Subject: Bench press for ribbon cable connectors

Hello,

We sell tools to firms that make wire sets. Many of them still close flat-cable connectors in a hand vice, and some conductors don't get through. We need a pneumatic bench press that closes an insulation-displacement connector on unstripped ribbon, all conductors in one stroke. We expect to sell 500 a year, at a middle price.

The work is 2.54 mm pitch sockets to IEC 60603-13, 4 to 40 ways, on ribbon up to 50.8 mm wide, at the end or in the middle of a cable. The sockets are 9.7 to 57 mm long, up to 16 mm high when open and 10 to 12 mm closed. The cover is 6.1 mm wide, its cable seat 2.5 to 3.5 mm above its underside, and one side of the socket has a polarising bump 3.8 mm wide. Forty ways take 1,600 N. The two ends of a closed connector may differ by 0.2 mm in height. One operator should make 250 an hour, and change sizes with ordinary keys and spanners.

Benches are dry and indoors, with air at 6 to 8 bar in 8 mm hose and 220 V, 50 Hz from polarised, earthed GB 1002 sockets. Without mains cord and supply hose, the press must fit 380 mm deep, 270 wide and 340 high, and weigh no more than 18 kg, so that one person can move it.

The operator needs one hand on the ribbon until the connector is closed, and we want no pedal. The press must open if the work is taken back or the power fails, and must not stroke by itself when power returns. Fingers should be kept out of the closing gap.

The maker is a general machine builder. It can cast, weld, mould, turn, mill, grind and work sheet, in house or through suppliers, and buys heat treatment, coating and catalogue components.

Regards

The designer's answer:

**What forty conductors ask of the frame**

The force comes first. At 6 bar a 50 bore cylinder gives 0.6 × π × 50² / 4 = 1,178 N, too little for 1,600 N. A 63 bore gives 1,870 N, and an 80 gives 3,016 N. I take the 63, because the frame must also stand the highest air pressure: at 8 bar it pushes with 2,493 N, and the 80 would push with over 4,000. A small cylinder with a toggle would do too, but its force changes with the closed height, and that must be adjustable. The direct cylinder has a 30 stroke, and its piston stops on the front cap. So the height at which the bar stops closes the connector, and a 4-way socket doesn't take the full thrust once it is shut.

The ribbon crosses the press from side to side, and a connector in the middle of a cable has a tail on both sides. Four posts round the ram would be stiff, but the front pair would catch those tails whenever the work went in from the front. So I put one column behind the ram and accept the overhang. The column's face stands 50 behind the rod, which leaves room for half the work fixture (41.5) and 8.5 for a stop and a switch.

The head plate is S235, 142 × 84 × 21. At the column's front screws, 57 behind the rod, it carries 2,493 × 57 = 142 N m. With four counterbored holes taken out, about 3,400 mm³ of section modulus is left: some 42 MPa, against a yield of 225 at this thickness. The base is 16 thick. Even if only a strip as wide as the column worked, it would see about 75 MPa. Tipping about the column's rear edge, the most loaded of the six M6 screws takes about 1,390 N, well under the 8,000 N or so of its preload.

The column is two side plates and a front plate, each 13 thick and 130 high, with the electrics in the hollow between them. A casting could join column and head, but at 500 a year it needs a pattern and still has to be milled on the same faces. I mill plate, and cut both ends of each column plate in one holding, so that the head sits parallel to the base. The steel is chromed.

**Getting the work in with one hand**

With a fixed nest under the ram, the operator would reach into the press for every connector. I slide the nest instead. A phenolic fixture runs 103.5 forward on a dovetail rail, until all but its last 4 mm is in front of the guard. There the operator lays the connector, cover down, in a channel 6.4 wide and 2.5 deep, feeds the ribbon across the table, and pushes the fixture back.

That push also starts the stroke. Two-hand buttons would keep fingers safe, but they take the hand off the ribbon. So the back of the fixture presses a limit switch by 3.5; the switch trips after 0.5, which is 3 before the rear stop. A magnet in the fixture holds it home against the plunger's spring. The switch feeds the valve coil through the contact of an off-delay timer, set between 0.1 and 3 s. Draw the fixture back and the coil drops. The 5/2 valve returns by spring and sends air under the piston, so a power failure raises the ram too. If power comes on with the fixture in, the timer's contact is open, and nothing moves until the fixture has been out.

The fixture rests on the rail's top, which takes the thrust straight into the base. Two acetal gibs hold the dovetail's flanks, and set screws behind one of them take up play.

**One nest for 4 to 40 ways**

Separate nests for each size would be simple to use, but there are 14 common sizes. I make one adjustable nest. Stainless strips 2.5 thick guide the ribbon's edges; their slots and five rows of M4 holes cover the widths. From 30 ways up, the rear strips come off and a ledge in the fixture guides the rear edge. End stops in the channel locate the socket. A key plate, notched at both ends, stops the ribbon's end and lets the bump pass. One notch is 6 wide; the other, 4.5 wide, is for 4 ways, and the plate is turned round to use it. It comes off for mid-cable work. A wider plate serves 24 to 34 ways, which sit further off the rod. While not in use it is parked on the table, where a mid-cable ribbon would run on, so then it comes off too. These flat strips are laser-cut and tumbled, so that no burr marks the ribbon.

The ram is a C45 block on the rod's M16 × 1.5 thread, with the press bar screwed under it. Turning the rod sets the closed height, and a jam nut locks it. As built it is 10. It goes up to 14, where the rod's end meets the bar, and down to 8.5, where the bar still clears the end stops' screws by 0.5.

A round rod lets the ram turn. The bar therefore has a tongue, 13.9 wide, in a slot of 14 between two guides on the column. The tongue bears up to 48.5 from the rod, so the 0.1 of play lets the bar's nose, 58.5 out, swing by about 0.12 in all. The bar's pressing face and the guides' running sides are induction-hardened, then ground.

A bent polycarbonate guard surrounds the ram and slides up and down on two screws. Cylinder, valve, filter-regulator, lubricator, switch, timer and fittings are catalogue parts. The air unit hangs beside the head on a bent bracket, where it needs no bench of its own.

**Building it**

The dowelled side plates go on the base; the front plate, already carrying switch, timer and ram guides, slides in between them from the front. The rail follows. The head is built up with cylinder and ram and lowered so that the tongue enters the guides. The fixture slides on from the front and its gib is set. Then come the air unit, the wired rear cover with its valve, the hoses and the guard.

**What is met and what I owe**

The model that follows has neither the fixture's handle nor the finger protection asked for in this list; both must be in it before release.

- Force: not shown yet. 1,870 N at 6 bar leaves 270 N for friction; a cylinder commonly loses a tenth, 187 N, and the other 83 N is a thin margin. The thrust under the bar must be measured at 6 bar.
- Range of work: met, but for the end of a 4-way ribbon, which is to be tested. It is 5.1 wide and would slip into the key plate's 6 wide notch, so that size uses the notch of 4.5 at the plate's other end. As this catches the ribbon by only (5.1 − 4.5) / 2 = 0.3 a side and clears the 3.8 bump by (4.5 − 3.8) / 2 = 0.35, it must be tried with both. The lane opens past 50.8, the end stops take 9.7 to 57, and the closed height runs from 8.5 to 14 against the 10 to 12 asked. An open 16 connector passes under a bar that stands 40 over the channel.
- Size: met. Depth is about 341 of the 380 allowed, from the hose's bend behind to the base's front; width about 241 of 270, from the gauge to the parked spare key plate; height 302 of 340.
- Mass: met. I budgeted 14 kg, but the pieces add up to nearer 15.7, still under 18. To be weighed.
- Rate: to be tested. With the ram at 100 mm/s and the timer at 1 s the machine needs about 1.3 s of the 14.4 available.
- Equal height at both ends: to be tested. The rod alone guides the ram upright, and the ledge decides where the ribbon's rear edge can lie, so that sizes from 16 to 34 ways sit up to 7 off the rod, in front or behind. The rod's play and the frame's bending both tilt the bar along the socket; before release their sum must be set against the 0.2 allowed.
- Size change: met, with hexagon keys of 2.5 and 4 and spanners of 17 and 24.
- Air and mains: met, by a push-in 8 mm elbow rated 10 bar against the supply's 8, a polarised GB 1002 plug, and a coil and timer for 220 V AC.
- One hand on the ribbon, no pedal: met, as the other hand starts the stroke by pushing the fixture home.
- Opening when the work is taken back: missed once the bar grips the connector. From then on friction holds the fixture until the timer lets go, after 3 s at most. The fixture needs a handle that frees the switch when pulled, even while the bar holds the fixture. The handle must also keep the switch free until the fixture is out, because a switch that is let go and pressed again starts a new stroke; the catch for this has still to be worked out.
- Opening on power failure, no stroke on return: met by the circuit, to be proved on the first press.
- Fingers: missed. A guard that clears a 16 connector stands at least 11 over the cable strips, and a finger passes. There is no two-hand control, interlock or emergency stop; where the law asks for them they must be added. Before the ram can start, the gap must be closed off over the strips, under the guard's front wall and from above, where 9.5 is open on each side of the bar, and the switch must sit out of a finger's reach. Both are to be measured against ISO 13857, because the usual test finger, 12 thick, would stop at the 11 that a slim finger passes.
- Price: not costed. Pieces and bought parts must be priced at 500 a year before release.

Two more weak spots: with the air off the ram sinks under its own weight, and the key plate doesn't stop a socket laid in the wrong way round. The first needs a piloted check valve at the cylinder's rod-side port, the second an unnotched stop over the ribbon, on the channel's other side, that meets the bump before the stroke can start.

design.py (build123d, millimetres) builds the pieces and their assembly, and ends with product, the parts list, where each made piece names the folder of its shop programs. Its other words: bodies: what moves as one, the first standing still; joins: how the copies of a body hold; joints: a tree, each at 0 in the pose drawn; holds_by: the pair that keeps a setting, or hand, or load; stops: copies that meet at the end of a range; couples: gears, screws, belts and cables; followers: pushed along until they touch; springs: their two ends; order: each copy with the way it comes from, and how far; show: about six seconds of the product at work; flexes: a piece that bends as the hinge; bends: pressed aside as the other moves; yearly: how many are made in a year; spec: the ratings, loads, sizes and flows of such a product; drives: what moves each axis; tools: tool points with their payload; harnesses: wires and cables with their ends, holds and runs, cut to length. Part 1 of 5:

FILE: design.py
"""Benchtop pneumatic press for IDC ribbon cable connectors. The origin lies on the bench under the piston rod; the operator stands at +x."""

import math

from build123d import *


# Threads and screws
PITCH = {3: 0.5, 4: 0.7, 5: 0.8, 6: 1, 8: 1.25}  # ISO 261 coarse
CLEAR = {3: 3.4, 4: 4.5, 5: 5.5, 6: 6.6, 8: 9}  # ISO 273 medium
COUNTERBORE = {4: (7.5, 4.4), 5: (9.5, 5.5), 6: (10.5, 6.5), 8: (14, 9)}  # diameter, depth
CAP_HEAD = {3: (5.5, 2.5), 4: (7, 3), 5: (8.5, 4), 6: (10, 5), 8: (13, 6)}  # ISO 4762: diameter, key
PAN_HEAD = {3: (5.6, 2.4), 4: (8, 3.1)}  # ISO 7045: diameter, height
BUTTON_HEAD = (7.6, 2.2, 2.5)  # ISO 7380 M4: diameter, height, key
LOCK_NUT = (7, 3.2, 5)  # ISO 10511 M4: across flats, height of the hexagon, whole height
WASHER = {4: (4.3, 9, 0.8), 5: (5.3, 15, 1)}  # ISO 7089 M4 and the large ISO 7093 M5: bore, outside, thickness
NUT = (7, 3.2)  # ISO 4032 M4: across flats, height
G18, G14, G38 = (9.73, 0.907), (13.16, 1.337), (16.66, 1.337)  # ISO 228 pipe threads: diameter, pitch
DOWEL_D, DOWEL_L, DOWEL_DEPTH = 6, 16, 9  # ISO 2338 m6
DOWEL_PRESS, DOWEL_SLIP = 5.98, 6.02  # reamed: tight in the side plates, free in base and head
SET_SCREW_KEY = {4: 2, 5: 2.5}  # ISO 4026
DRILL_POINT, TAP_RUN_OUT, REAM_STOCK, REAM_RUN_OUT = 118, 3, 0.2, 1  # degrees; pitches drilled past a thread; mm under and past a reamed hole
PANEL_THREAD, PANEL_HOLE = 12, 12.2  # M12 bushes of switch, fuse holder and glands
RING_DEPTH, RING_WIDTH = 0.8, 1.35  # of an O-ring's groove, in cords; rings are given as bore, cord

# Base, column and head
BASE_L, BASE_W, BASE_T, BASE_REAR, BASE_CHAMFER = 260, 218, 16, -106.5, 1.5
COLUMN_FRONT, COLUMN_DEPTH, COLUMN_W, COLUMN_H, PLATE_T = -50, 53, 84, 130, 13
COLUMN_REAR, COLUMN_INSIDE = COLUMN_FRONT - COLUMN_DEPTH, COLUMN_FRONT - PLATE_T
SIDE_X, SIDE_Y, FRONT_X = COLUMN_FRONT - COLUMN_DEPTH / 2, (COLUMN_W - PLATE_T) / 2, COLUMN_FRONT - PLATE_T / 2
FRONT_PLAY = 0.15  # on each side of the front plate, between the dowelled side plates, before plating
EDGE = 0.5  # edge break
SIDE_SCREW_X, FRONT_SCREW_Y, COLUMN_TAP = 19, 22.5, 17.5
DOWEL_X = (0, -9.5)  # from a side plate's middle, below and above, so that it goes in one way up only
COLUMN_SCREWS = [(SIDE_X + i * SIDE_SCREW_X, j * SIDE_Y) for i in (-1, 1) for j in (-1, 1)] + [(FRONT_X, j * FRONT_SCREW_Y) for j in (-1, 1)]
BASE_DOWELS, HEAD_DOWELS = [[(SIDE_X + x, j * SIDE_Y) for j in (-1, 1)] for x in DOWEL_X]
HEAD_FRONT, HEAD_T, HEAD_CHAMFER, HEAD_BORE = 39, 21, 0.8, 40
HEAD_Z = BASE_T + COLUMN_H
HEAD_TOP = HEAD_Z + HEAD_T
SMALL_TAP = 9  # depth of the cover's threads; those of guard and air bracket are 1 deeper
COVER_T = 3
COVER_X = COLUMN_REAR - COVER_T
COVER_SCREW_Z = (46, 161)
COVER_SCREWS = [(j * y, z) for y, z in zip((SIDE_Y, 26), COVER_SCREW_Z) for j in (-1, 1)]

# Rail and fixture
RAIL_REAR, RAIL_FRONT, RAIL_W, RAIL_T, RAIL_CHAMFER = -47, 152.5, 33, 6.5, 1
DOVETAIL = 76  # flank angle
RAIL_TOP = BASE_T + RAIL_T
RAIL_SCREW_X = (-39, 41, 121)
FIXTURE_X, FIXTURE_L, FIXTURE_W, FIXTURE_R, FIXTURE_GAP = 103.5, 83, 179, 3, 0.5
FIXTURE_Z = BASE_T + FIXTURE_GAP
FIXTURE_T, LEDGE_W, STRIP_T = 19.5, 16, 2.5
TABLE_Z = FIXTURE_Z + FIXTURE_T
CHANNEL_W, CHANNEL_DEPTH = 6.4, 2.5  # takes the cover of a 2.54 mm pitch socket to IEC 60603-13, 6.1 wide, with its cable seat level with the table
GROOVE_W, GROOVE_DEPTH = RAIL_W + 1, RAIL_T - FIXTURE_GAP
GIB_L, GIB_OUT, GIB_PLAY, GIB_CHAMFER = 77, 54, 0.05, 2.5
GIB_ROOM, POCKET_R = 1, 3.5  # the gib at -y lies against the pocket's wall; the other has this room behind it
POCKET = (GIB_L + 1, 2 * GIB_OUT + GIB_ROOM)
GIB_SET_X, GIB_SET_Z, GIB_SET_L, GIB_SET_TAP = 27, 3.8, 10, 20  # two set screws, reached from the fixture's end, take up the play on the rail; a second locks each
GIB_SCREW_X, GIB_SCREW_Y, GIB_SCREW_SEAT = 31, 38.5, 12.2
GIB_NUT, GIB_NUT_T = (18, 10), 4  # a tapped plate under the gib spreads each screw's pull over the acetal
GIB_NUT_PLAY, GIB_NUT_DEPTH = 0.25, 4.4  # its pocket keeps it from turning
STRIP_W, STRIP_L, STRIP_Y, STRIP_PITCH, SLOT_W, SLOT_TRAVEL = 16, 86, 46.5, 54, CLEAR[4], 7.5
STRIP_X = (LEDGE_W + (STRIP_W - FIXTURE_L) / 2, (FIXTURE_L - STRIP_W) / 2)
STRIP_SCREW_X, SPARE_X = (-19.5, 31), 15
BETWEEN_X, STRIP_TAP = (-12, 23), 11  # with these rows the guides close on ribbon of 4 to 26 ways; from 30 to 40 the ledge is the rear guide
STRIP_SCREW_Y = [j * (STRIP_Y + k * STRIP_PITCH / 2) for j in (-1, 1) for k in (-1, 1)]
KEY_L, KEY_X, KEY_START, KEY_SCREW_Y, NOTCH_W, SMALL_NOTCH_W, NOTCH_DEPTH = 60, -1, 3.5, (22.5, 44.5), 6, 4.5, 3  # the slots lie alike from both ends, so that the key plate can be turned round
WIDE_KEY_W, WIDE_KEY_L, WIDE_KEY_END, WIDE_KEY_TRAVEL, WIDE_KEY_OFFSET, WIDE_KEY_ANGLE = 20, 47, 6.5, 12, 2.5, 8
BUTTON_SCREWS = [(x, y) for x in STRIP_SCREW_X for y in STRIP_SCREW_Y] + [(0, y) for y in KEY_SCREW_Y] + [(SPARE_X, STRIP_SCREW_Y[-1])]
TABLE_HOLES = [(x, y) for x in (*STRIP_SCREW_X, SPARE_X, *BETWEEN_X) for y in STRIP_SCREW_Y] + [(0, y) for y in KEY_SCREW_Y]
END_STOP_L, END_STOP_W, END_STOP_H, END_STOP_X, END_STOP_SLOT, END_STOP_TRAVEL = 17, 6.2, CHANNEL_DEPTH + STRIP_T, 33, 3.2, 8
END_STOP_HOLES = [i * (END_STOP_X - k * END_STOP_TRAVEL) for i in (-1, 1) for k in range(4)]  # in the channel's floor, for sockets of 4 to 40 ways
FRONT_STOP_X, FRONT_STOP_Y = FIXTURE_X + FIXTURE_L / 2 + CAP_HEAD[4][0] / 2, 11
REAR_STOP_Y, REAR_STOP_Z, REAR_STOP_L, REAR_STOP_TAP = -21, 31.5, 20, 14  # a headless screw, so that a spanner passes over it to the lock nut
REAR_STOP_OUT = -COLUMN_FRONT - FIXTURE_L / 2  # centres the channel under the rod
HOME_MAGNET, HOME_MAGNET_AT, HOME_GAP = (8, 15), (-7, 28.5), 0.8  # across this gap it holds the fixture to the column with 12 N, against the plunger's 6.6
HOME_MAGNET_HOLE, HOME_MAGNET_DEPTH = 8.1, HOME_MAGNET[1] + HOME_GAP - REAR_STOP_OUT

# Ram, guides and guard
RAM_W, RAM_H, RAM_Z, RAM_NOSE, RAM_SHOULDER, RAM_CHAMFER = 24, 22, 101, 37.5, -37.5, 1
RAM_TOP = RAM_Z + RAM_H
WAY_W, WAY_PLAY, TONGUE_L = 14, 0.1, 12
TONGUE_R = 3.5  # root radius for a 6 mm cutter
BAR_H, BAR_SHOULDER, BAR_SCREW_X, BAR_TAP = 27.5, 46.5, 25.5, 12
GUIDE_W, GUIDE_T, GUIDE_H, GUIDE_Z, GUIDE_SCREW_Y, GUIDE_PITCH, GUIDE_CHAMFER = 14, 10, 71, 84.5, 14.5, 34, 1
GUIDE_Y = (WAY_W + GUIDE_W) / 2
GUIDE_SEAT_R = 0.5  # in the counterbores, against cracks in hardening
GREASE_R, GREASE_DEPTH, GREASE_PITCH = 5, 0.5, 8  # two pockets in the running face, which the bar's tongue covers at rest
GUIDE_SCREWS = [(j * GUIDE_SCREW_Y, GUIDE_Z + k * GUIDE_PITCH / 2) for j in (-1, 1) for k in (-1, 1)]
GUIDE_DOWEL_D, GUIDE_DOWEL_L, GUIDE_DOWEL_DEPTH, GUIDE_DOWEL_PITCH = 4, 10, 6, 56  # ISO 2338 m6; they fix the way's width and place
GUIDE_DOWEL_PRESS, GUIDE_DOWEL_SLIP = 3.98, 4.02  # reamed: tight in the front plate, free in the guides
GUIDE_DOWELS = [(j * GUIDE_SCREW_Y, GUIDE_Z + k * GUIDE_DOWEL_PITCH / 2) for j in (-1, 1) for k in (-1, 1)]
GUARD_T, GUARD_W, GUARD_FRONT, GUARD_H, GUARD_Z, GUARD_R = 3, 49, 66, 58, 58.5, 3
GUARD_SCREW_Z, GUARD_SLOT_Z, GUARD_TRAVEL = 73.5, 86.5, 30

# Cylinder, 63 bore; heights from its front face
BORE, STROKE, CYLINDER_L, CAP_W, CAP_H, CAP_R, SPIGOT_H, BARREL_D = 63, 30, 135, 75, 30, 3, 5, 69
TIE_PITCH, TIE_D, TIE_END, TIE_THREAD_L, SLEEVE_D, SLEEVE_L, SLEEVE_SUNK = 56, 7, 15, 12, 12, 22, 1
BOSS_D, BOSS_H = HEAD_BORE - 0.1, 16
ROD_D, ROD_THREAD, ROD_THREAD_L, ROD_OUT, ROD_FLATS = 20, (16, 1.5), 32, 30, 17
PORT_X, PORT_Z, PORT_DEPTH, PORT_DRILL, NEEDLE_X = 5, (15.5, 121), 12.5, 8, -12
NEEDLE_THREAD, NEEDLE_DEPTH, NEEDLE_RING, NEEDLE_RING_DEPTH, NEEDLE_PLAIN = (8, 0.75), 10, (5.6, 1.5), 4, 5.5
CHAMBER_D, CHAMBER_DEPTH, CUSHION_D, CUSHION_L, STUD_D = 28, 26, 25, 14, 14
PISTON_TOP = CYLINDER_L - CAP_H - SPIGOT_H
PISTON_L = PISTON_TOP - CAP_H - SPIGOT_H - STROKE
PISTON_Z = PISTON_TOP - PISTON_L
PISTON_SEAL_Z, WEAR_RING_Z, MAGNET_Z = (5, 30), (10, 19), (21, 25)  # from the piston's underside
BUSH_D, BUSH_Z, ROD_SEAL_D, ROD_SEAL_Z = 23, (-6, 9), 28, (-13.5, -8.5)
CAP_WALL, CAP_POCKET, CAP_HUB_D, CAP_DISH_D, CAP_CORNER_D, CAP_RIB = 3, 9, 36, 30, 18, 3
TIES = [(i * TIE_PITCH / 2, j * TIE_PITCH / 2) for i in (-1, 1) for j in (-1, 1)]
AIR_BAR, AIR_BAR_MAX = 6, 8

# Push-in fittings for 8 mm hose
HOSE_D, HOSE_INSERT, FITTING_THREAD_L, FITTING_BORE, GUIDE_RING_D, SEALING_RING_T = 8, 18.5, 7, 5.6, 12, 1
ELBOW_RISE, ELBOW_REACH, ELBOW_HEX, LARGE_ELBOW_HEX = 20.5, 25.5, (17, 4), (21, 6)  # hexagons: across flats, height
STRAIGHT_H = 21  # the fittings on the valve's outlets, from seat to collar
SOCKET_D, COLLAR_OUT = 15, 4  # the body round the hose; the collar's face over it
GRIP_DEPTH, BACK_RING_DEPTH, HOSE_RING, HOSE_RING_DEPTH = 10, 12, (HOSE_D, 2), 13.4  # under the collar's face
SWIVEL_D, SWIVEL_L, SWIVEL_RING, SWIVEL_RING_Z = 9, 6.5, (7.4, 1), 4.8  # the stud's nipple, on which an elbow turns
SILENCER_HEX, SILENCER_H, THROTTLE_SEAT, THROTTLE_THREAD, THROTTLE_H = (14, 4), 13, 3.5, (4, 0.5), 22  # exhaust throttles, which set the ram's speeds
OUTLET_SWIVEL, VALVE_SWIVEL, PORT_SWIVEL = 15, 20, (-2, 6)  # degrees that the elbows are turned from upright and from level

# Valve, 5/2; heights from the middle of its body
VALVE_T, VALVE_W, VALVE_L, VALVE_Z = 22, 35, 67, 130.5
VALVE_X = COVER_X - VALVE_T / 2
OUTLET_Z, EXHAUST_Z, VALVE_PORT_DEPTH, VALVE_HOLE_Y, VALVE_HOLE_Z = 11.25, 19.5, 9, -13, 11
SPOOL_D, SPOOL_TRAVEL, GALLERY_PITCH, SPOOL_Z = 10, 4.5, 9, (-26.5, 38)
SPOOL_LANDS = (-24, -13.5, 0, 4.5, 18, 28)
SPOOL_RING, SPOOL_STUB = (8.4, 1), (5, 3)  # the stub carries the pilot piston: diameter, length
PILOT_H, END_CAP_H, BLOCK_T, BLOCK_W = 18, 7, VALVE_T - 0.6, VALVE_W - 1
BLOCK_SCREWS, BLOCK_SCREW_SUNK, BLOCK_TAP = [(k * 5.5, k * 12.5) for k in (-1, 1)], 3, 7  # M3, through pilot block and end cap
PILOT_BORE, PILOT_PISTON_H, PILOT_RING, SPOOL_SPRING_FLOOR = 15, 4.5, (12.6, 1.5), 2 - END_CAP_H - VALVE_L / 2
DUCT_AT, DUCT_Z, DUCT_D, DUCT_RING, ORIFICE_D = (7.5, -7.5), 45, 1.5, (2, 1), 1.2  # pilot air
COIL_Z, COIL_H, COIL_Y, COIL_NUT = VALVE_L / 2 + PILOT_H, 33, (-12, 20), (19.5, 9)
COIL_MIDDLE, COIL_TOP = COIL_Z + COIL_H / 2, COIL_Z + COIL_H
TUBE_D, TUBE_BORE, TUBE_Z, TUBE_THREAD, TUBE_RING, POLE_THREAD, POLE_THREAD_L = 9, 8, 47, (14, 1), (9, 1.5), (8, 0.75), 6.5
ARMATURE_Z, ARMATURE_L, ARMATURE_LIFT, ARMATURE_SPRING_L, SEAT_DISC = TUBE_Z + 1, 22, 0.8, 9, (3.4, 2)
POLE_Z, SHADING_RING = ARMATURE_Z + ARMATURE_L + ARMATURE_LIFT, (4, 5.4, 1.2)  # ring: bore, outside, height
WINDING, BOBBIN_FLANGE, YOKE, YOKE_T = (11, 17, 25), 1, (16, 22, 30), 1.5  # bore, outside, height; the yoke along x, y, z
BLADE, BLADE_OUT, BLADE_ROOT = (0.8, 6.3), 10, 7  # coil plug of industrial form B
BLADES, EARTH_BLADE = [(i * 5.5, 5) for i in (-1, 1)], (0, -7)  # across and down from the plug's screw; earth lies farthest from the gland
COIL_PLUG_L, COIL_PLUG_H, COIL_GLAND_Y, COIL_GLAND_L, COIL_GLAND_NECK, COIL_GLAND_HEX = 31, 30, 40, 17, (18, 9), (17, 6)
COIL_GLAND_Z = COIL_Z + (COIL_H - COIL_PLUG_H) / 2
COIL_PLUG_W, COIL_PLUG_WALL, COIL_GASKET_T, COIL_GASKET_GAP, COIL_INSERT_L = VALVE_T - 1, 1.5, 1.2, 1, 12
COIL_INSERT = (COIL_PLUG_W - 2 * COIL_PLUG_WALL, COIL_PLUG_H - 2 * COIL_PLUG_WALL)
COIL_CONTACT_L, COIL_JAWS, COIL_POST, COIL_POST_AT = 10, (3, 7), (5.5, 4), (0.25, -5.5)  # the post's place from the blade's middle
COIL_CORE_AT, COIL_CORE_HOLE, COIL_CLAMP_THREAD, COIL_CLAMP_L = (-1, COIL_POST_AT[1]), 1.8, (2.5, 0.45), 3
COIL_SLEEVE_D, COIL_NECK_D, COIL_SEAL_D, COIL_SEAL_Z, COIL_WASHER_T = 5, 14, 13.8, (1, 4.5), 0.5
PG9, COIL_GLAND_BORE, COIL_GLAND_MOUTH, COIL_SCREW_TIP = (15.2, 1.41), 11.5, 8.2, COIL_SEAL_Z[1] + COIL_WASHER_T  # gland thread Pg 9 to DIN 40430
VALVE_SCREWS = [(VALVE_HOLE_Y, VALVE_Z + k * VALVE_HOLE_Z) for k in (-1, 1)]
VALVE_NUT_SEAT = COLUMN_REAR + WASHER[4][2]
VALVE_EARTH_AT = (-VALVE_HOLE_Y, VALVE_Z)  # a stud in the valve's third hole; its first nut bears on the body through a wide hole in the cover
VALVE_LUG_SEAT = COVER_X + NUT[1] + WASHER[4][2]

# Air unit; heights from its pipe axis
AIR_Y, AIR_Z, FILTER_X, OILER_X = -72, 150, -108, -57
FILTER_HALF, OILER_HALF, AIR_BODY_D, AIR_PORT_DEPTH, AIR_DRILL = 20, 15, 40, 10, 6
SKIRT_Z, BOWL_SEAT, BOWL_THREAD_D, BOWL_D, BOWL_END, BOWL_WALL = (-25.5, -12), -15, 35, 33, -88, 2
REGULATOR_TOP, RING_NUT_H, DIAPHRAGM_Z, REGULATOR_SPRING_L, KNOB_Z, KNOB_D = 26.5, 8.5, 21, 23.5, (39, 68.5), 29
OILER_TOP, DOME_D, DOME_Z, FILL_PLUG_AT, FILL_PLUG_Z, RISER_Y = 20.5, 16, (29, 46.5), (-13.5, -10.5), 12, 4.5
VANE_THREAD_D, DIAPHRAGM_D, SPINDLE_SQUARE, SPRING_GUIDE_D = 15, 34, 4.2, 10.5
KNOB_TURNS = (-4.5, 2)  # from the 6 bar as drawn, at 1.2 bar a turn
POPPET_D, POPPET_DISC, STEM_RING, STEM_RING_Z = 3, (9, 1.2), (3, 1), 12  # disc: diameter, thickness
POPPET_SEAT, POPPET_LIFT = -5, 0.8  # with no air the poppet stands open by its whole lift
POPPET_Z = POPPET_SEAT - POPPET_LIFT
BOWL_RING, DRAIN_THREAD, DRAIN_RING, DRAIN_PIN_RING = (30.5, 1.5), (6, 0.75), (6.5, 1.5), (3, 1)
BOWL_FLOOR, BOWL_BOSS = BOWL_END + BOWL_WALL, BOWL_END - 5.5
DRAIN_SEAT, DRAIN_END = BOWL_FLOOR + 2.5, BOWL_BOSS - 14
DOME_SOCKET_D, DOME_THREAD, DOME_RING = 20, (22, 1), (17.6, 1.5)
DOME_FLANGE_Z, METERING_T, CHECK_BALL_D, PICKUP_TOP = (13.5, 17.5), 2, 3, BOWL_SEAT + 4
FLANGE_T, FLANGE_D, JOINER_Y, EAR_D = 5, 25, 20, 10
GAUGE_SEAT, GAUGE_NECK, GAUGE_DEPTH, GAUGE_D = 21, 7, 25, 44
GAUGE_WALL, BOURDON_R, BOURDON_Z = 0.6, 15, 15.5
BRACKET_T, BRACKET_H, BRACKET_R, BRACKET_END, BRACKET_HOLE = 3, 27, 2, -59, 8
BRACKET_X = FILTER_X + FILTER_HALF
BRACKET_WALL, BRACKET_TIP, BRACKET_TIP_H = -COLUMN_W / 2 - AIR_Y, -JOINER_Y - EAR_D / 2, 8  # from the pipe axis to the head plate and to the free end; height of that end
BRACKET_BOLTS = [(-75.5, 158), (-65.5, 158)]  # x, z

# Electrics; places as y, z
SWITCH_AT, SWITCH_BODY, SWITCH_OFFSET, SWITCH_BUSH_L = (12, 31.5), (49, 17.5, 17), 8.5, 19
PLUNGER_D, PLUNGER_OUT, PLUNGER_TRAVEL, SWITCH_NUT = 8.4, 25, 5.5, (16, 3)  # the nut: diameter, height
PLUNGER_COLLAR, PLUNGER_BORE, SWITCH_FLANGE = (9.6, 11, 12.5), 6.8, (15, -1.5)  # diameter and heights of collar and flange
SWITCH_PIN_D, SWITCH_PIN_TOP, SWITCH_PIN_TRAVEL, PLUNGER_SPRING_L = 4, 13, 0.5, 10.5  # the spring takes up the overtravel
SWITCH_ROOM, SWITCH_ROOM_Z, SWITCH_POST_D = (46.5, 13), (-11, -2.5), 6
LEAF_Z, LEAF_T, LEAF_W, CONTACT_X, CONTACT_D, CONTACT_H, CONTACT_GAP = -6.5, 0.3, 8, -21, 4, 0.8, 1.8
LEAF_RIVET, BASE_PIN_D, BASE_PIN_HEAD = 2, 2, 3.5
SWITCH_TERMINAL_PITCH = 20
SWITCH_TERMINAL_Y = [SWITCH_AT[0] - SWITCH_OFFSET + j * SWITCH_TERMINAL_PITCH for j in (1, 0, -1)]  # common, open at rest, closed at rest
COMMON_X, OPEN_X, CLOSED_X = (y - SWITCH_AT[0] for y in SWITCH_TERMINAL_Y)  # from the plunger
LEAF_ROOT = COMMON_X - SWITCH_POST_D / 2
LEAF_SWING = math.degrees(math.atan(CONTACT_GAP / (LEAF_ROOT - CONTACT_X)))
CORD_GLAND_AT, COIL_GLAND_AT, FUSE_AT = (-12, 27), (18, 72), (-20.5, 68)
LINER, LINER_MARGIN = (36, 36, 0.5), 2  # insulates the side plate from the switch's common terminal
EARTH_AT, LUG_T, LOCK_WASHER_T = [(-21, 48), (21, 48), (-8, 126)], 0.8, 0.8  # for the cord, the coil and the valve's body
GLAND_H, GLAND_THREAD_L, GLAND_SEAL_Z, FUSE_DEPTH, FUSE_TAG_Z, FUSE_TAG_L = 21, 8, (8, 18), 22, 3.5, 7
FUSE_D, FUSE_Z, FUSE_FERRULE_L, TAG = 5.2, (-17, 3), 5, (2.8, 0.5)  # IEC 60127 link 5 x 20; tabs to IEC 61210 for insulated push-on terminals
CORD_D, BUNDLE_D, COIL_AMPS = 6.8, 7, 0.03
PLUG_D, PLUG_FACE_T, PLUG_BODY_L, PLUG_SLEEVE_L = 39.5, 6, 22.5, 32
PLUG_PIN, PLUG_PIN_ROOT = (6.4, 1.5), 12  # three flat pins to GB 1002, which go into the socket one way only; the root is moulded in
PLUG_PIN_L, PLUG_PIN_R, PLUG_EARTH_L, PLUG_EARTH_R = 18, 7.9, 21, 10.3  # length, and distance from the middle
PLUG_TAIL, PLUG_ANGLE = (-297, 33, 20), 38
HANK_R, HANK_ANGLE, HANK_FAN = 12, 58, (-5, 6, 8, 0, -3, 0)  # the hank's strands are tied round the end of the plug's sleeve, and fan out up and down

# Power button, over the hollow of the column
POWER_X, POWER_THREAD, POWER_HOLE, POWER_HEAD = (COLUMN_REAR + COLUMN_INSIDE) / 2, (16, 1), 16.25, (22, 2)
POWER_BUTTON, POWER_PROUD, POWER_TRAVEL = (12, 2.8), 0.3, 2.5  # diameter and height; over the head; stroke
POWER_PANEL, POWER_RECESS_D = 7, 28  # metal left under the head; room for the nut and its socket
POWER_THREAD_L, POWER_DEPTH, POWER_TAG_L, POWER_TAG_PITCH = 15, 26, 7, 4
POWER_BLOCK_D, POWER_FLOOR = 13.5, POWER_HEAD[1] + POWER_PROUD - POWER_BUTTON[1] - POWER_TRAVEL
POWER_ROOM_D, POWER_ROOM_Z, POWER_STEM, POWER_SLIDER_END, POWER_SPRING_D = 11.8, (-24, -4.5), 4, -14, 3
POWER_CONTACT_Z, POWER_GAP, POWER_BRIDGE, POWER_LATCHED = -13, 1, (11, 0.3, 3), 1.8  # the tags' upper ends; the bridge over them at rest; its sizes; stroke when on
LATCH_WIRE, LATCH_AT, LATCH_ROOT, CAM_DEPTH = 0.3, (0.6, -2.6, -13), 1.5, 0.6  # wire; place of its hook; length set in the block; depth of the cam's track
CAM_TRACK = [(0.6, -0.3), (0.6, 2.8), (-0.75, 2.8), (-0.75, 2), (-0.9, 2), (-0.9, 2.8), (-1.85, 2.8), (-1.85, 1), (-0.3, -0.3)]  # across and up from the hook at rest
CAM_NOTCH = POWER_LATCHED - LATCH_WIRE / 2
CAM_HEART = [(0.2, 0.3), (-0.2, 0.9), (-0.2, 2.15), (-0.4, 2.15), (-0.4, CAM_NOTCH), (-1.25, CAM_NOTCH), (-1.25, 2.15), (-1.45, 2.15), (-1.45, 1.5)]

# Timer in the column
TIMER_Z, TIMER_CASE, TIMER_EAR_Y, TIMER_EAR_T = 96, (35, 40, 16), 22.5, 3  # case: width, height, depth
TIMER_POLES, TIMER_PITCH, TIMER_BLOCK, TIMER_WIRE_AXIS = 7, 5, (35, 10, 12), 5  # spring terminals: control, N, load N, feed, load L, L, switch L
TIMER_POLE_X, TIMER_CAGE, TIMER_PIN = [(k - (TIMER_POLES - 1) / 2) * TIMER_PITCH for k in range(TIMER_POLES)], (3.4, 9, 6), (1, 4)
TIMER_N_X, TIMER_L_X = sum(TIMER_POLE_X[1:3]) / 2, sum(TIMER_POLE_X[5:]) / 2  # these pairs are bridged
TIMER_SINGLE_X = [TIMER_POLE_X[0], *TIMER_POLE_X[3:5]]
TIMER_CONTACTS = [(x, 2) for x in (TIMER_N_X, TIMER_L_X)] + [(x, 1) for x in TIMER_SINGLE_X]  # place, poles
TIMER_SCREWS = [(j * TIMER_EAR_Y, TIMER_Z) for j in (-1, 1)]
DIAL_Z, DIAL_D, DIAL_ROOT, DIAL_PROUD, DIAL_HOLE = 81, 6, 8, 5, 7.5  # the spindle passes the rear cover under the valve
DIAL_TICKS, DIAL_SWEEP, DIAL_TICK_R, DIAL_TICK_W, DIAL_TICK_DEPTH = 7, 270, (6, 7.5), 1, 0.3  # its scale in the cover

# Mounts for the wires' ties, on the cover and on the timer's back; places as y, z
TIE_MOUNT, TIE_SADDLE, TIE_TUNNEL = (12.5, 12.5, 1.2), (4, 7, 3.4), (3, 1.2)  # the tunnel takes a tie 2.5 wide
COVER_TIE_AT, TIMER_TIES = (-9, 52), [(j * 10, 91) for j in (-1, 1)]

UP = (Align.CENTER, Align.CENTER, Align.MIN)
DOWN = (Align.CENTER, Align.CENTER, Align.MAX)
PX, NX, PY, NY, PZ, NZ = (1, 0, 0), (-1, 0, 0), (0, 1, 0), (0, -1, 0), (0, 0, 1), (0, 0, -1)


def facing(origin, way, across=None):
    """A place at origin whose z axis points along way and whose x axis along across."""
    return Plane(origin, x_dir=across or (PY if way[0] else PX), z_dir=way).location


def half_section(*points):
    """The half section of a round part, from (diameter, z) corners."""
    with BuildSketch(Plane.XZ) as section:
        Polygon(*[(d / 2, z) for d, z in points], align=None)
    return section.sketch


def ring_section(bore, outside, z0, z1):
    return half_section((bore, z0), (outside, z0), (outside, z1), (bore, z1))


def add_round(d, z0, z1, bore=0):
    revolve(ring_section(bore, d, z0, z1), Axis.Z)


def cut_round(d, z0, z1, bore=0):
    revolve(ring_section(bore, d, z0, z1), Axis.Z, mode=Mode.SUBTRACT)


def drill(places, d, depth):
    """Flat-bottomed or through holes, against the z axis of each place."""
    with Locations(*places):
        Cylinder(d / 2, depth, align=DOWN, mode=Mode.SUBTRACT)


def blind_hole(places, d, depth, pilot=None, run_out=0):
    """Holes of d that end in the drill's point, or in that of a deeper pilot hole."""
    end = -depth - run_out
    point = (pilot or d) / 2 / math.tan(math.radians(DRILL_POINT / 2))
    step = [(pilot, -depth), (pilot, end)] if pilot else []
    section = half_section((0, 0), (d, 0), (d, -depth), *step, (0, end - point))
    tool = revolve(section, Axis.Z, mode=Mode.PRIVATE)
    with Locations(*places):
        add(tool, mode=Mode.SUBTRACT)


def tap(places, d, depth):
    blind_hole(places, d, depth, d - PITCH[d], TAP_RUN_OUT * PITCH[d])


def ream_for_dowel(places, d, depth=DOWEL_DEPTH):
    blind_hole(places, d, depth, round(d) - REAM_STOCK, REAM_RUN_OUT)


def counterbore(places, d, depth):
    with Locations(*places):
        CounterBoreHole(CLEAR[d] / 2, COUNTERBORE[d][0] / 2, COUNTERBORE[d][1], depth)


def hexagon(flats, z0, z1):
    """A hexagon with its corners turned off at 30 degrees."""
    corners = flats / math.cos(math.radians(30)) + 0.02
    drop = (corners - 0.96 * flats) / 2 * math.tan(math.radians(30))
    with BuildPart() as part:
        with BuildSketch(Plane.XY.offset(z0)):
            RegularPolygon(flats / 2, 6, major_radius=False)
        extrude(amount=z1 - z0)
        revolve(half_section((0, z0), (0.96 * flats, z0), (corners, z0 + drop), (corners, z1 - drop), (0.96 * flats, z1), (0, z1)), Axis.Z, mode=Mode.INTERSECT)
    return part.part


def key_socket(flats, z):
    with BuildSketch(Plane.XY.offset(z)) as socket:
        RegularPolygon(flats / 2, 6, major_radius=False)
    return socket.sketch


def flute(d, z0, z1, count, width, depth):
    """Grip flutes round a knob of diameter d."""
    with Locations((0, 0, z0)), PolarLocations(d / 2, count):
        Box(2 * depth, width, z1 - z0, align=UP, mode=Mode.SUBTRACT)


def radial_groove(ring, z):
    """Room for an O-ring that is squeezed between bore and outside, about the height z."""
    bore, cord = ring
    cut_round(bore + 2 * RING_DEPTH * cord, z - RING_WIDTH * cord / 2, z + RING_WIDTH * cord / 2, bore)


def squeezed(ring):
    return RING_DEPTH * ring[1]


def face_groove(ring, z):
    """Room for an O-ring that is squeezed between two faces, upward from z."""
    bore, cord = ring
    cut_round(bore + (1 + RING_WIDTH) * cord, z, z + squeezed(ring), bore + (1 - RING_WIDTH) * cord)


def o_ring(bore, cord):
    with BuildPart() as ring:
        Torus((bore + cord) / 2, cord / 2)
    return ring.part


def coil_spring(outside, wire, length, turns):
    with BuildPart() as spring:
        with BuildLine():
            path = Helix((length - wire) / turns, length - wire, (outside - wire) / 2, center=(0, 0, wire / 2))
        with BuildSketch(Plane(path @ 0, z_dir=path % 0)):
            Circle(wire / 2)
        sweep(is_frenet=True)
    return spring.part


# Frame


def make_base_plate():
    with BuildPart() as base:
        with BuildSketch(), Locations((BASE_REAR + BASE_L / 2, 0)):
            Rectangle(BASE_L, BASE_W)
        extrude(amount=BASE_T)
        chamfer(base.edges().filter_by(Axis.Z), BASE_CHAMFER)
        chamfer(base.edges().group_by(Axis.Z)[-1], BASE_CHAMFER)
        chamfer(base.edges().group_by(Axis.Z)[0], EDGE)
        counterbore([facing((x, y, 0), NZ) for x, y in COLUMN_SCREWS], 6, BASE_T)
        ream_for_dowel([(x, y, BASE_T) for x, y in BASE_DOWELS], DOWEL_SLIP)
        drill([(x, 0, BASE_T) for x in RAIL_SCREW_X], 4, BASE_T)  # M4 through
    return base.part


def make_side_plate():
    ends = ((0, NZ), (COLUMN_H, PZ))
    with BuildPart() as plate:
        with BuildSketch():
            Rectangle(COLUMN_DEPTH, PLATE_T)
        extrude(amount=COLUMN_H)
        chamfer(plate.edges().filter_by(Axis.Z), EDGE)
        tap([facing((i * SIDE_SCREW_X, 0, z), way) for i in (-1, 1) for z, way in ends], 6, COLUMN_TAP)
        ream_for_dowel([facing((x, 0, z), way) for x, (z, way) in zip(DOWEL_X, ends)], DOWEL_PRESS)
        tap([facing((COLUMN_DEPTH / 2, 0, GUARD_SCREW_Z - BASE_T), PX)], 5, SMALL_TAP + 1)
        tap([facing((-COLUMN_DEPTH / 2, 0, COVER_SCREW_Z[0] - BASE_T), NX)], 4, SMALL_TAP)
    return plate.part


def make_front_plate():
    def on_back(y, z):
        return facing((-PLATE_T / 2, y, z - BASE_T), NX)

    with BuildPart() as plate:
        with BuildSketch():
            Rectangle(PLATE_T, COLUMN_W - 2 * (PLATE_T + FRONT_PLAY))
        extrude(amount=COLUMN_H)
        chamfer(plate.edges().filter_by(Axis.Z), EDGE)
        tap([facing((0, j * FRONT_SCREW_Y, z), way) for j in (-1, 1) for z, way in ((0, NZ), (COLUMN_H, PZ))], 6, COLUMN_TAP)
        drill([on_back(*SWITCH_AT)], PANEL_HOLE, PLATE_T)
        drill([on_back(*at) for at in GUIDE_SCREWS], 5, PLATE_T)  # M5 through
        drill([on_back(*at) for at in GUIDE_DOWELS], GUIDE_DOWEL_PRESS, PLATE_T)
        tap([on_back(*at) for at in EARTH_AT + TIMER_SCREWS], 4, 8)
    return plate.part


def make_head_plate():
    with BuildPart() as head:
        with BuildSketch(), Locations(((COLUMN_REAR + HEAD_FRONT) / 2, 0)):
            Rectangle(HEAD_FRONT - COLUMN_REAR, COLUMN_W)
        extrude(amount=HEAD_T)
        chamfer(head.edges().filter_by(Axis.Z), HEAD_CHAMFER)
        drill([(0, 0, HEAD_T)], HEAD_BORE, HEAD_T)  # centres the cylinder's boss
        chamfer(head.edges().filter_by(Plane.XY), HEAD_CHAMFER)
        drill([(POWER_X, 0, HEAD_T)], POWER_HOLE, HEAD_T)
        drill([facing((POWER_X, 0, 0), NZ)], POWER_RECESS_D, HEAD_T - POWER_PANEL)
        counterbore([facing((x, y, 0), NZ) for x, y in TIES], 8, HEAD_T)
        counterbore([(x, y, HEAD_T) for x, y in COLUMN_SCREWS], 6, HEAD_T)
        ream_for_dowel([facing((x, y, 0), NZ) for x, y in HEAD_DOWELS], DOWEL_SLIP)
        tap([facing((x, -COLUMN_W / 2, z - HEAD_Z), NY) for x, z in BRACKET_BOLTS], 4, SMALL_TAP + 1)
        tap([facing((COLUMN_REAR, y, z - HEAD_Z), NX) for y, z in COVER_SCREWS if z > HEAD_Z], 4, SMALL_TAP)
    return head.part


def dial_ticks():
    """On the rear cover, at the timer's spindle, with x along each tick."""
    return [Location((0, DIAL_Z - BASE_T), 90 + DIAL_SWEEP * (k / (DIAL_TICKS - 1) - 0.5)) for k in range(DIAL_TICKS)]


def make_rear_cover():
    """Lies flat: x is the product's y, and y the height over the base."""
    with BuildPart() as cover:
        with BuildSketch():
            Rectangle(COLUMN_W, COLUMN_H + HEAD_T, align=(Align.CENTER, Align.MIN))
        extrude(amount=COVER_T)
        drill([(y, z - BASE_T, COVER_T) for y, z in COVER_SCREWS + VALVE_SCREWS], CLEAR[4], COVER_T)
        drill([(y, z - BASE_T, COVER_T) for y, z in (CORD_GLAND_AT, COIL_GLAND_AT, FUSE_AT, VALVE_EARTH_AT)], PANEL_HOLE, COVER_T)
        drill([(0, DIAL_Z - BASE_T, COVER_T)], DIAL_HOLE, COVER_T)
        with BuildSketch(), Locations(*dial_ticks()), Locations((sum(DIAL_TICK_R) / 2, 0)):
            SlotCenterToCenter(DIAL_TICK_R[1] - DIAL_TICK_R[0], DIAL_TICK_W)
        extrude(amount=DIAL_TICK_DEPTH, mode=Mode.SUBTRACT)
    return cover.part


def make_air_bracket():
    """The origin is where the pipe axis meets the filter's face."""
    wall, end, tip = BRACKET_WALL, BRACKET_END - BRACKET_X, BRACKET_TIP
    with BuildPart() as bracket:
        with BuildSketch() as plan:
            Polygon((0, tip), (BRACKET_T, tip), (BRACKET_T, wall - BRACKET_T), (end, wall - BRACKET_T), (end, wall), (0, wall), align=None)
            fillet(plan.vertices().sort_by_distance((0, wall))[0], BRACKET_R + BRACKET_T)
            fillet(plan.vertices().sort_by_distance((BRACKET_T, wall - BRACKET_T))[0], BRACKET_R)
        extrude(amount=BRACKET_H / 2, both=True)
        chamfer(bracket.edges().filter_by(Axis.X).group_by(Axis.Y)[0], (BRACKET_H - BRACKET_TIP_H) / 2, JOINER_Y, reference=bracket.faces().sort_by(Axis.Y)[0])
        drill([facing((0, 0, 0), NX)], BRACKET_HOLE, BRACKET_T)  # the air passes here
        drill([facing((0, j * JOINER_Y, 0), NX) for j in (-1, 1)], CLEAR[4], BRACKET_T)
        drill([facing((x - BRACKET_X, wall, z - AIR_Z), PY) for x, z in BRACKET_BOLTS], CLEAR[4], BRACKET_T)
    return bracket.part


# Ram


def make_ram_block():
    with BuildPart() as ram:
        with BuildSketch(), Locations(((RAM_SHOULDER + RAM_NOSE) / 2, 0)):
            Rectangle(RAM_NOSE - RAM_SHOULDER, RAM_W)
        extrude(amount=RAM_H)
        chamfer(ram.edges().filter_by(Axis.Z), RAM_CHAMFER)
        chamfer(ram.edges().filter_by(Plane.XY), EDGE)
        drill([(0, 0, RAM_H)], ROD_THREAD[0], RAM_H)  # rod end M16 x 1.5
        counterbore([(i * BAR_SCREW_X, 0, RAM_H) for i in (-1, 1)], 6, RAM_H)
        chamfer([wire.edge() for wire in ram.faces().sort_by(Axis.Z)[-1].inner_wires() if abs(wire.edge().arc_center.X) > 1], RAM_CHAMFER)
    return ram.part


def make_press_bar():
    """Its rear tongue runs between the guides and keeps the ram from turning; the rod alone gives the ram its line."""
    with BuildPart() as bar:
        with BuildSketch() as plan:
            with Locations(((RAM_SHOULDER + BAR_SHOULDER) / 2, 0)):
                Rectangle(BAR_SHOULDER - RAM_SHOULDER, RAM_W)
                Rectangle(BAR_SHOULDER - RAM_SHOULDER + 2 * TONGUE_L, WAY_W - WAY_PLAY)
            shoulders = plan.vertices().group_by(Axis.X)
            fillet((shoulders[1] + shoulders[2]).filter_by(lambda v: abs(v.Y) < WAY_W / 2), TONGUE_R)
        extrude(amount=BAR_H)
        ends = bar.edges().filter_by(Axis.Z).group_by(Axis.X)
        chamfer(ends[0] + ends[-1], RAM_CHAMFER)
        chamfer(bar.edges().filter_by(Plane.XY), EDGE)
        tap([(i * BAR_SCREW_X, 0, BAR_H) for i in (-1, 1)], 6, BAR_TAP)
    return bar.part


def make_ram_guide():
    """Lies on its back: x runs away from the ram, y along the stroke."""
    with BuildPart() as guide:
        with BuildSketch():
            Rectangle(GUIDE_W, GUIDE_H)
        extrude(amount=GUIDE_T)
        chamfer(guide.edges().group_by(Axis.Z)[-1], GUIDE_CHAMFER)
        counterbore([(GUIDE_SCREW_Y - GUIDE_Y, k * GUIDE_PITCH / 2, GUIDE_T) for k in (-1, 1)], 5, GUIDE_T)
        fillet(guide.edges().filter_by(GeomType.CIRCLE).group_by(SortBy.RADIUS)[-1].group_by(Axis.Z)[0], GUIDE_SEAT_R)
        drill([(GREASE_DEPTH - GREASE_R - GUIDE_W / 2, k * GREASE_PITCH / 2, GUIDE_T) for k in (-1, 1)], 2 * GREASE_R, GUIDE_T)
        ream_for_dowel([facing((GUIDE_SCREW_Y - GUIDE_Y, k * GUIDE_DOWEL_PITCH / 2, 0), NZ) for k in (-1, 1)], GUIDE_DOWEL_SLIP, GUIDE_DOWEL_DEPTH)
    return guide.part


def make_guard():
    """The origin lies on the column's face, at the guard's lower edge."""
    reach, outer, inner = GUARD_FRONT - COLUMN_FRONT, GUARD_W / 2, GUARD_W / 2 - GUARD_T
    bends = {(0, inner): GUARD_R + GUARD_T, (GUARD_T, outer): GUARD_R, (reach, outer): GUARD_R + GUARD_T, (reach - GUARD_T, inner): GUARD_R}
    with BuildPart() as guard:
        with BuildSketch() as plan:
            Polygon((reach, 0), (reach, outer), (GUARD_T, outer), (GUARD_T, COLUMN_W / 2), (0, COLUMN_W / 2), (0, inner), (reach - GUARD_T, inner), (reach - GUARD_T, 0), align=None)
            for corner, radius in bends.items():
                fillet(plan.vertices().sort_by_distance(corner)[0], radius)
            mirror(about=Plane.XZ)
        extrude(amount=GUARD_H)
        with BuildSketch(Plane.YZ), Locations(*[(j * SIDE_Y, GUARD_SLOT_Z - GUARD_Z) for j in (-1, 1)]):
            SlotCenterToCenter(GUARD_TRAVEL, CLEAR[5], rotation=90)
        extrude(amount=GUARD_T, mode=Mode.SUBTRACT)
    return guard.part


# Rail and fixture


def undercut(depth):
    """How far a dovetail flank stands back at this depth under the rail's top."""
    return depth / math.tan(math.radians(DOVETAIL))


def rail_plan():
    with BuildSketch() as plan:
        with Locations(((RAIL_REAR + RAIL_FRONT) / 2, 0)):
            Rectangle(RAIL_FRONT - RAIL_REAR, RAIL_W)
        chamfer(plan.vertices().group_by(Axis.X)[-1], RAIL_CHAMFER)
    return plan.sketch


def make_rail():
    top, foot = RAIL_W / 2, RAIL_W / 2 - undercut(RAIL_T)
    with BuildPart() as rail:
        with BuildSketch(Plane.YZ.offset(RAIL_REAR)):
            Polygon((-foot, 0), (foot, 0), (top, RAIL_T), (-top, RAIL_T), align=None)
            Trapezoid(RAIL_W + 2 * (RAIL_T - EDGE), RAIL_T, 45, align=(Align.CENTER, Align.MIN), mode=Mode.INTERSECT)  # breaks the top edges
        extrude(amount=RAIL_FRONT - RAIL_REAR)
        extrude(rail_plan(), RAIL_T, mode=Mode.INTERSECT)
        counterbore([(x, 0, RAIL_T) for x in RAIL_SCREW_X], 4, RAIL_T)
        drill([(FRONT_STOP_X, j * FRONT_STOP_Y, RAIL_T) for j in (-1, 1)], 4, RAIL_T)  # M4 through
    return rail.part

def make_fixture_body():
    top = FIXTURE_T + STRIP_T
    with BuildPart() as body:
        with BuildSketch():
            RectangleRounded(FIXTURE_L, FIXTURE_W, FIXTURE_R)
        extrude(amount=top)
        with Locations((LEDGE_W, 0, FIXTURE_T)):
            Box(FIXTURE_L, FIXTURE_W, STRIP_T, align=UP, mode=Mode.SUBTRACT)  # cable table, ahead of the datum ledge
        with Locations((0, 0, FIXTURE_T - CHANNEL_DEPTH)):
            Box(FIXTURE_L, CHANNEL_W, top, align=UP, mode=Mode.SUBTRACT)  # connector channel
        with BuildSketch():
            Rectangle(FIXTURE_L, GROOVE_W)
            with Locations((0, GIB_ROOM / 2)):
                RectangleRounded(*POCKET, POCKET_R)  # takes the gibs
        extrude(amount=GROOVE_DEPTH, mode=Mode.SUBTRACT)
        with Locations((0, 0, top)), GridLocations(2 * GIB_SCREW_X, 2 * GIB_SCREW_Y, 2, 2):
            CounterBoreHole(CLEAR[4] / 2, COUNTERBORE[4][0] / 2, top - GIB_SCREW_SEAT, top)
        drill([(x, y, FIXTURE_T) for x, y in TABLE_HOLES if abs(y) < GIB_OUT], 4, FIXTURE_T)  # M4 through, into the pocket
        tap([(x, y, FIXTURE_T) for x, y in TABLE_HOLES if abs(y) > GIB_OUT], 4, STRIP_TAP)
        drill([(x, 0, top) for x in END_STOP_HOLES], 3, top)  # M3 through
        tap([facing((-FIXTURE_L / 2, REAR_STOP_Y, REAR_STOP_Z - FIXTURE_Z), NX)], 5, REAR_STOP_TAP)
        drill([facing((-FIXTURE_L / 2, HOME_MAGNET_AT[0], HOME_MAGNET_AT[1] - FIXTURE_Z), NX)], HOME_MAGNET_HOLE, HOME_MAGNET_DEPTH)
        set_screws, wall = [facing((i * GIB_SET_X, FIXTURE_W / 2, GIB_SET_Z), PY) for i in (-1, 1)], FIXTURE_W / 2 - GIB_OUT - GIB_ROOM
        drill(set_screws, 4, wall)  # M4 through
        blind_hole(set_screws, CLEAR[4], wall - GIB_SET_TAP)  # passes the screw and its key
    return body.part


def make_home_magnet():
    d, length = HOME_MAGNET
    with BuildPart() as magnet:
        Cylinder(d / 2, length, align=UP)
        chamfer(magnet.edges().filter_by(GeomType.CIRCLE), 0.2)
    return magnet.part


def gib_nut_pockets():
    with BuildSketch() as pockets, Locations(*[(i * GIB_SCREW_X, GIB_SCREW_Y) for i in (-1, 1)]):
        SlotOverall(*[size + 2 * GIB_NUT_PLAY for size in GIB_NUT], rotation=90)
    return pockets.sketch


def make_gib():
    """The origin lies under the middle of the rail. Its chamfers lead it onto the rail and clear the pocket's corners."""
    edge = RAIL_W / 2 + GIB_PLAY
    toe = edge - undercut(GROOVE_DEPTH)
    with BuildPart() as gib:
        with BuildSketch(Plane.YZ):
            Polygon((toe, 0), (GIB_OUT, 0), (GIB_OUT, GROOVE_DEPTH), (edge, GROOVE_DEPTH), align=None)
        extrude(amount=GIB_L / 2, both=True)
        with BuildSketch() as plan:
            with Locations((0, (toe + GIB_OUT) / 2)):
                Rectangle(GIB_L, GIB_OUT - toe)
            chamfer(plan.vertices(), GIB_CHAMFER)
        extrude(amount=GROOVE_DEPTH, mode=Mode.INTERSECT)
        extrude(gib_nut_pockets(), GIB_NUT_DEPTH, mode=Mode.SUBTRACT)
        drill([(i * GIB_SCREW_X, GIB_SCREW_Y, GROOVE_DEPTH) for i in (-1, 1)], CLEAR[4], GROOVE_DEPTH)
    return gib.part


def make_gib_nut():
    with BuildPart() as nut:
        with BuildSketch():
            SlotOverall(*GIB_NUT, rotation=90)
        extrude(amount=GIB_NUT_T)
        drill([(0, 0, GIB_NUT_T)], 4, GIB_NUT_T)  # M4 through
    return nut.part


def make_cable_guide():
    with BuildPart() as guide:
        with BuildSketch():
            RectangleRounded(STRIP_W, STRIP_L, 1)
            with GridLocations(0, STRIP_PITCH, 1, 2):
                SlotCenterToCenter(SLOT_TRAVEL, SLOT_W, mode=Mode.SUBTRACT)
        extrude(amount=STRIP_T)
    return guide.part


def notched_plate(width, start, length, slots, travel):
    """A plate along y. Its end at start stops the ribbon's end, and its notch passes the socket's polarising bump as the socket closes."""
    with BuildPart() as plate:
        with BuildSketch():
            with Locations((0, start + length / 2)):
                RectangleRounded(width, length, 1)
            with Locations((0, start)):
                RectangleRounded(NOTCH_W, 2 * NOTCH_DEPTH, EDGE, mode=Mode.SUBTRACT)
            with Locations(*[(0, y) for y in slots]):
                SlotCenterToCenter(travel, SLOT_W, mode=Mode.SUBTRACT)
        extrude(amount=STRIP_T)
    return plate.part


def make_key_plate():
    """Turned round, it stops the narrow ribbon of 4 ways with its smaller notch."""
    with BuildPart() as plate:
        add(notched_plate(STRIP_W, KEY_START, KEY_L, KEY_SCREW_Y, SLOT_TRAVEL))
        with BuildSketch(), Locations((0, KEY_START + KEY_L)):
            RectangleRounded(SMALL_NOTCH_W, 2 * NOTCH_DEPTH, EDGE)
        extrude(amount=STRIP_T, mode=Mode.SUBTRACT)
    return plate.part


def make_wide_key_plate():
    return notched_plate(WIDE_KEY_W, WIDE_KEY_END - WIDE_KEY_L, WIDE_KEY_L, (KEY_SCREW_Y[0] - KEY_SCREW_Y[1], 0), WIDE_KEY_TRAVEL)


def make_end_stop():
    with BuildPart() as stop:
        with BuildSketch():
            Rectangle(END_STOP_L, END_STOP_W)
            SlotCenterToCenter(END_STOP_TRAVEL, END_STOP_SLOT, mode=Mode.SUBTRACT)
        extrude(amount=END_STOP_H)
    return stop.part


# Tie-rod cylinder, bought whole. Its origin is the middle of the front face


def cylinder_cap(port_depth, hand):
    """An end cap with its barrel seat at z = 0 and its spigot upward; hand turns the port side over for the rear cap."""
    face = hand * CAP_W / 2
    way = (0, hand, 0)
    with BuildPart() as cap:
        with BuildSketch():
            RectangleRounded(CAP_W, CAP_W, CAP_R)
        extrude(amount=-CAP_H)
        fillet(cap.edges().filter_by(Plane.XY), 0.8)
        add_round(BORE - 0.1, 0, SPIGOT_H)
        cut_round(BORE, 1.2, 3.8, BORE - 3.2)  # O-ring groove
        cut_round(CHAMBER_D, SPIGOT_H - CHAMBER_DEPTH, SPIGOT_H)
        cut_round(CUSHION_D + 8, -1, 3)  # cushion seal groove
        with Locations(*TIES):
            CounterSinkHole(4.25, 5, CAP_H, 90)
        drill([facing((x, y, -CAP_H), NZ) for x, y in TIES], SLEEVE_D + 0.4, SLEEVE_SUNK + SLEEVE_L)
        port = facing((PORT_X, face, -port_depth), way)
        drill([port], G38[0], PORT_DEPTH)
        drill([port], PORT_DRILL, CAP_W / 2)
        needle = facing((NEEDLE_X, face, -port_depth), way)
        drill([needle], NEEDLE_THREAD[0], NEEDLE_DEPTH)
        drill([needle], 3, CAP_W / 2)
        drill([(NEEDLE_X, hand * 24, SPIGOT_H)], 2, SPIGOT_H + port_depth)  # cushion bleed
    return cap.part


def make_front_cap():
    with BuildPart() as cap:
        with Locations((0, 0, CAP_H)):
            add(cylinder_cap(CAP_H - PORT_Z[0], 1))
        revolve(half_section((0, 0), (BOSS_D, 0), (BOSS_D, 1 - BOSS_H), (BOSS_D - 2, -BOSS_H), (0, -BOSS_H)), Axis.Z)
        cut_round(ROD_D + 0.6, -BOSS_H, CAP_H)
        cut_round(BUSH_D, *BUSH_Z)
        cut_round(ROD_SEAL_D, *ROD_SEAL_Z)
    return cap.part


def make_rear_cap():
    seat = CYLINDER_L - CAP_H
    with BuildPart() as cap:
        with Locations(facing((0, 0, seat), NZ)):
            add(cylinder_cap(PORT_Z[1] - seat, -1))
        with BuildSketch(Plane.XY.offset(CYLINDER_L)) as pockets:
            Rectangle(CAP_W - 2 * CAP_WALL, CAP_W - 2 * CAP_WALL)
            with GridLocations(CAP_W, CAP_W, 2, 2):
                corner = CAP_W - TIE_PITCH + CAP_CORNER_D
                RectangleRounded(corner, corner, CAP_CORNER_D / 2, mode=Mode.SUBTRACT)
            fillet(pockets.vertices().filter_by(lambda v: max(abs(v.X), abs(v.Y)) > TIE_PITCH / 2 + 1), CAP_R)
            Circle(CAP_HUB_D / 2, mode=Mode.SUBTRACT)
        extrude(amount=-CAP_WALL, mode=Mode.SUBTRACT)
        with BuildSketch(Plane.XY.offset(CYLINDER_L)):
            add(pockets.sketch_local)
            Rectangle(CAP_W, CAP_RIB, mode=Mode.SUBTRACT)
            Rectangle(CAP_RIB, CAP_W, mode=Mode.SUBTRACT)
            Rectangle(TIE_PITCH - CAP_CORNER_D / 2, CAP_W, align=(Align.CENTER, Align.MIN), mode=Mode.SUBTRACT)  # metal over port and needle
        extrude(amount=-CAP_POCKET, mode=Mode.SUBTRACT)
        cut_round(CAP_DISH_D, CYLINDER_L - 1.5, CYLINDER_L)
    return cap.part


def make_barrel():
    with BuildPart() as barrel:
        add_round(BARREL_D, CAP_H, CYLINDER_L - CAP_H, BORE)
    return barrel.part


def make_tie_rod():
    threaded = TIE_END + TIE_THREAD_L
    with BuildPart() as rod:
        add_round(TIE_D, TIE_END, CYLINDER_L - TIE_END)
        add_round(8, TIE_END, threaded)  # rolled M8 at both ends
        add_round(8, CYLINDER_L - threaded, CYLINDER_L - TIE_END)
    return rod.part


def make_sleeve_nut():
    with BuildPart() as nut:
        add_round(SLEEVE_D, -SLEEVE_L, 0, 8)
        extrude(key_socket(8.2, 0), -3, mode=Mode.SUBTRACT)
    return nut.part
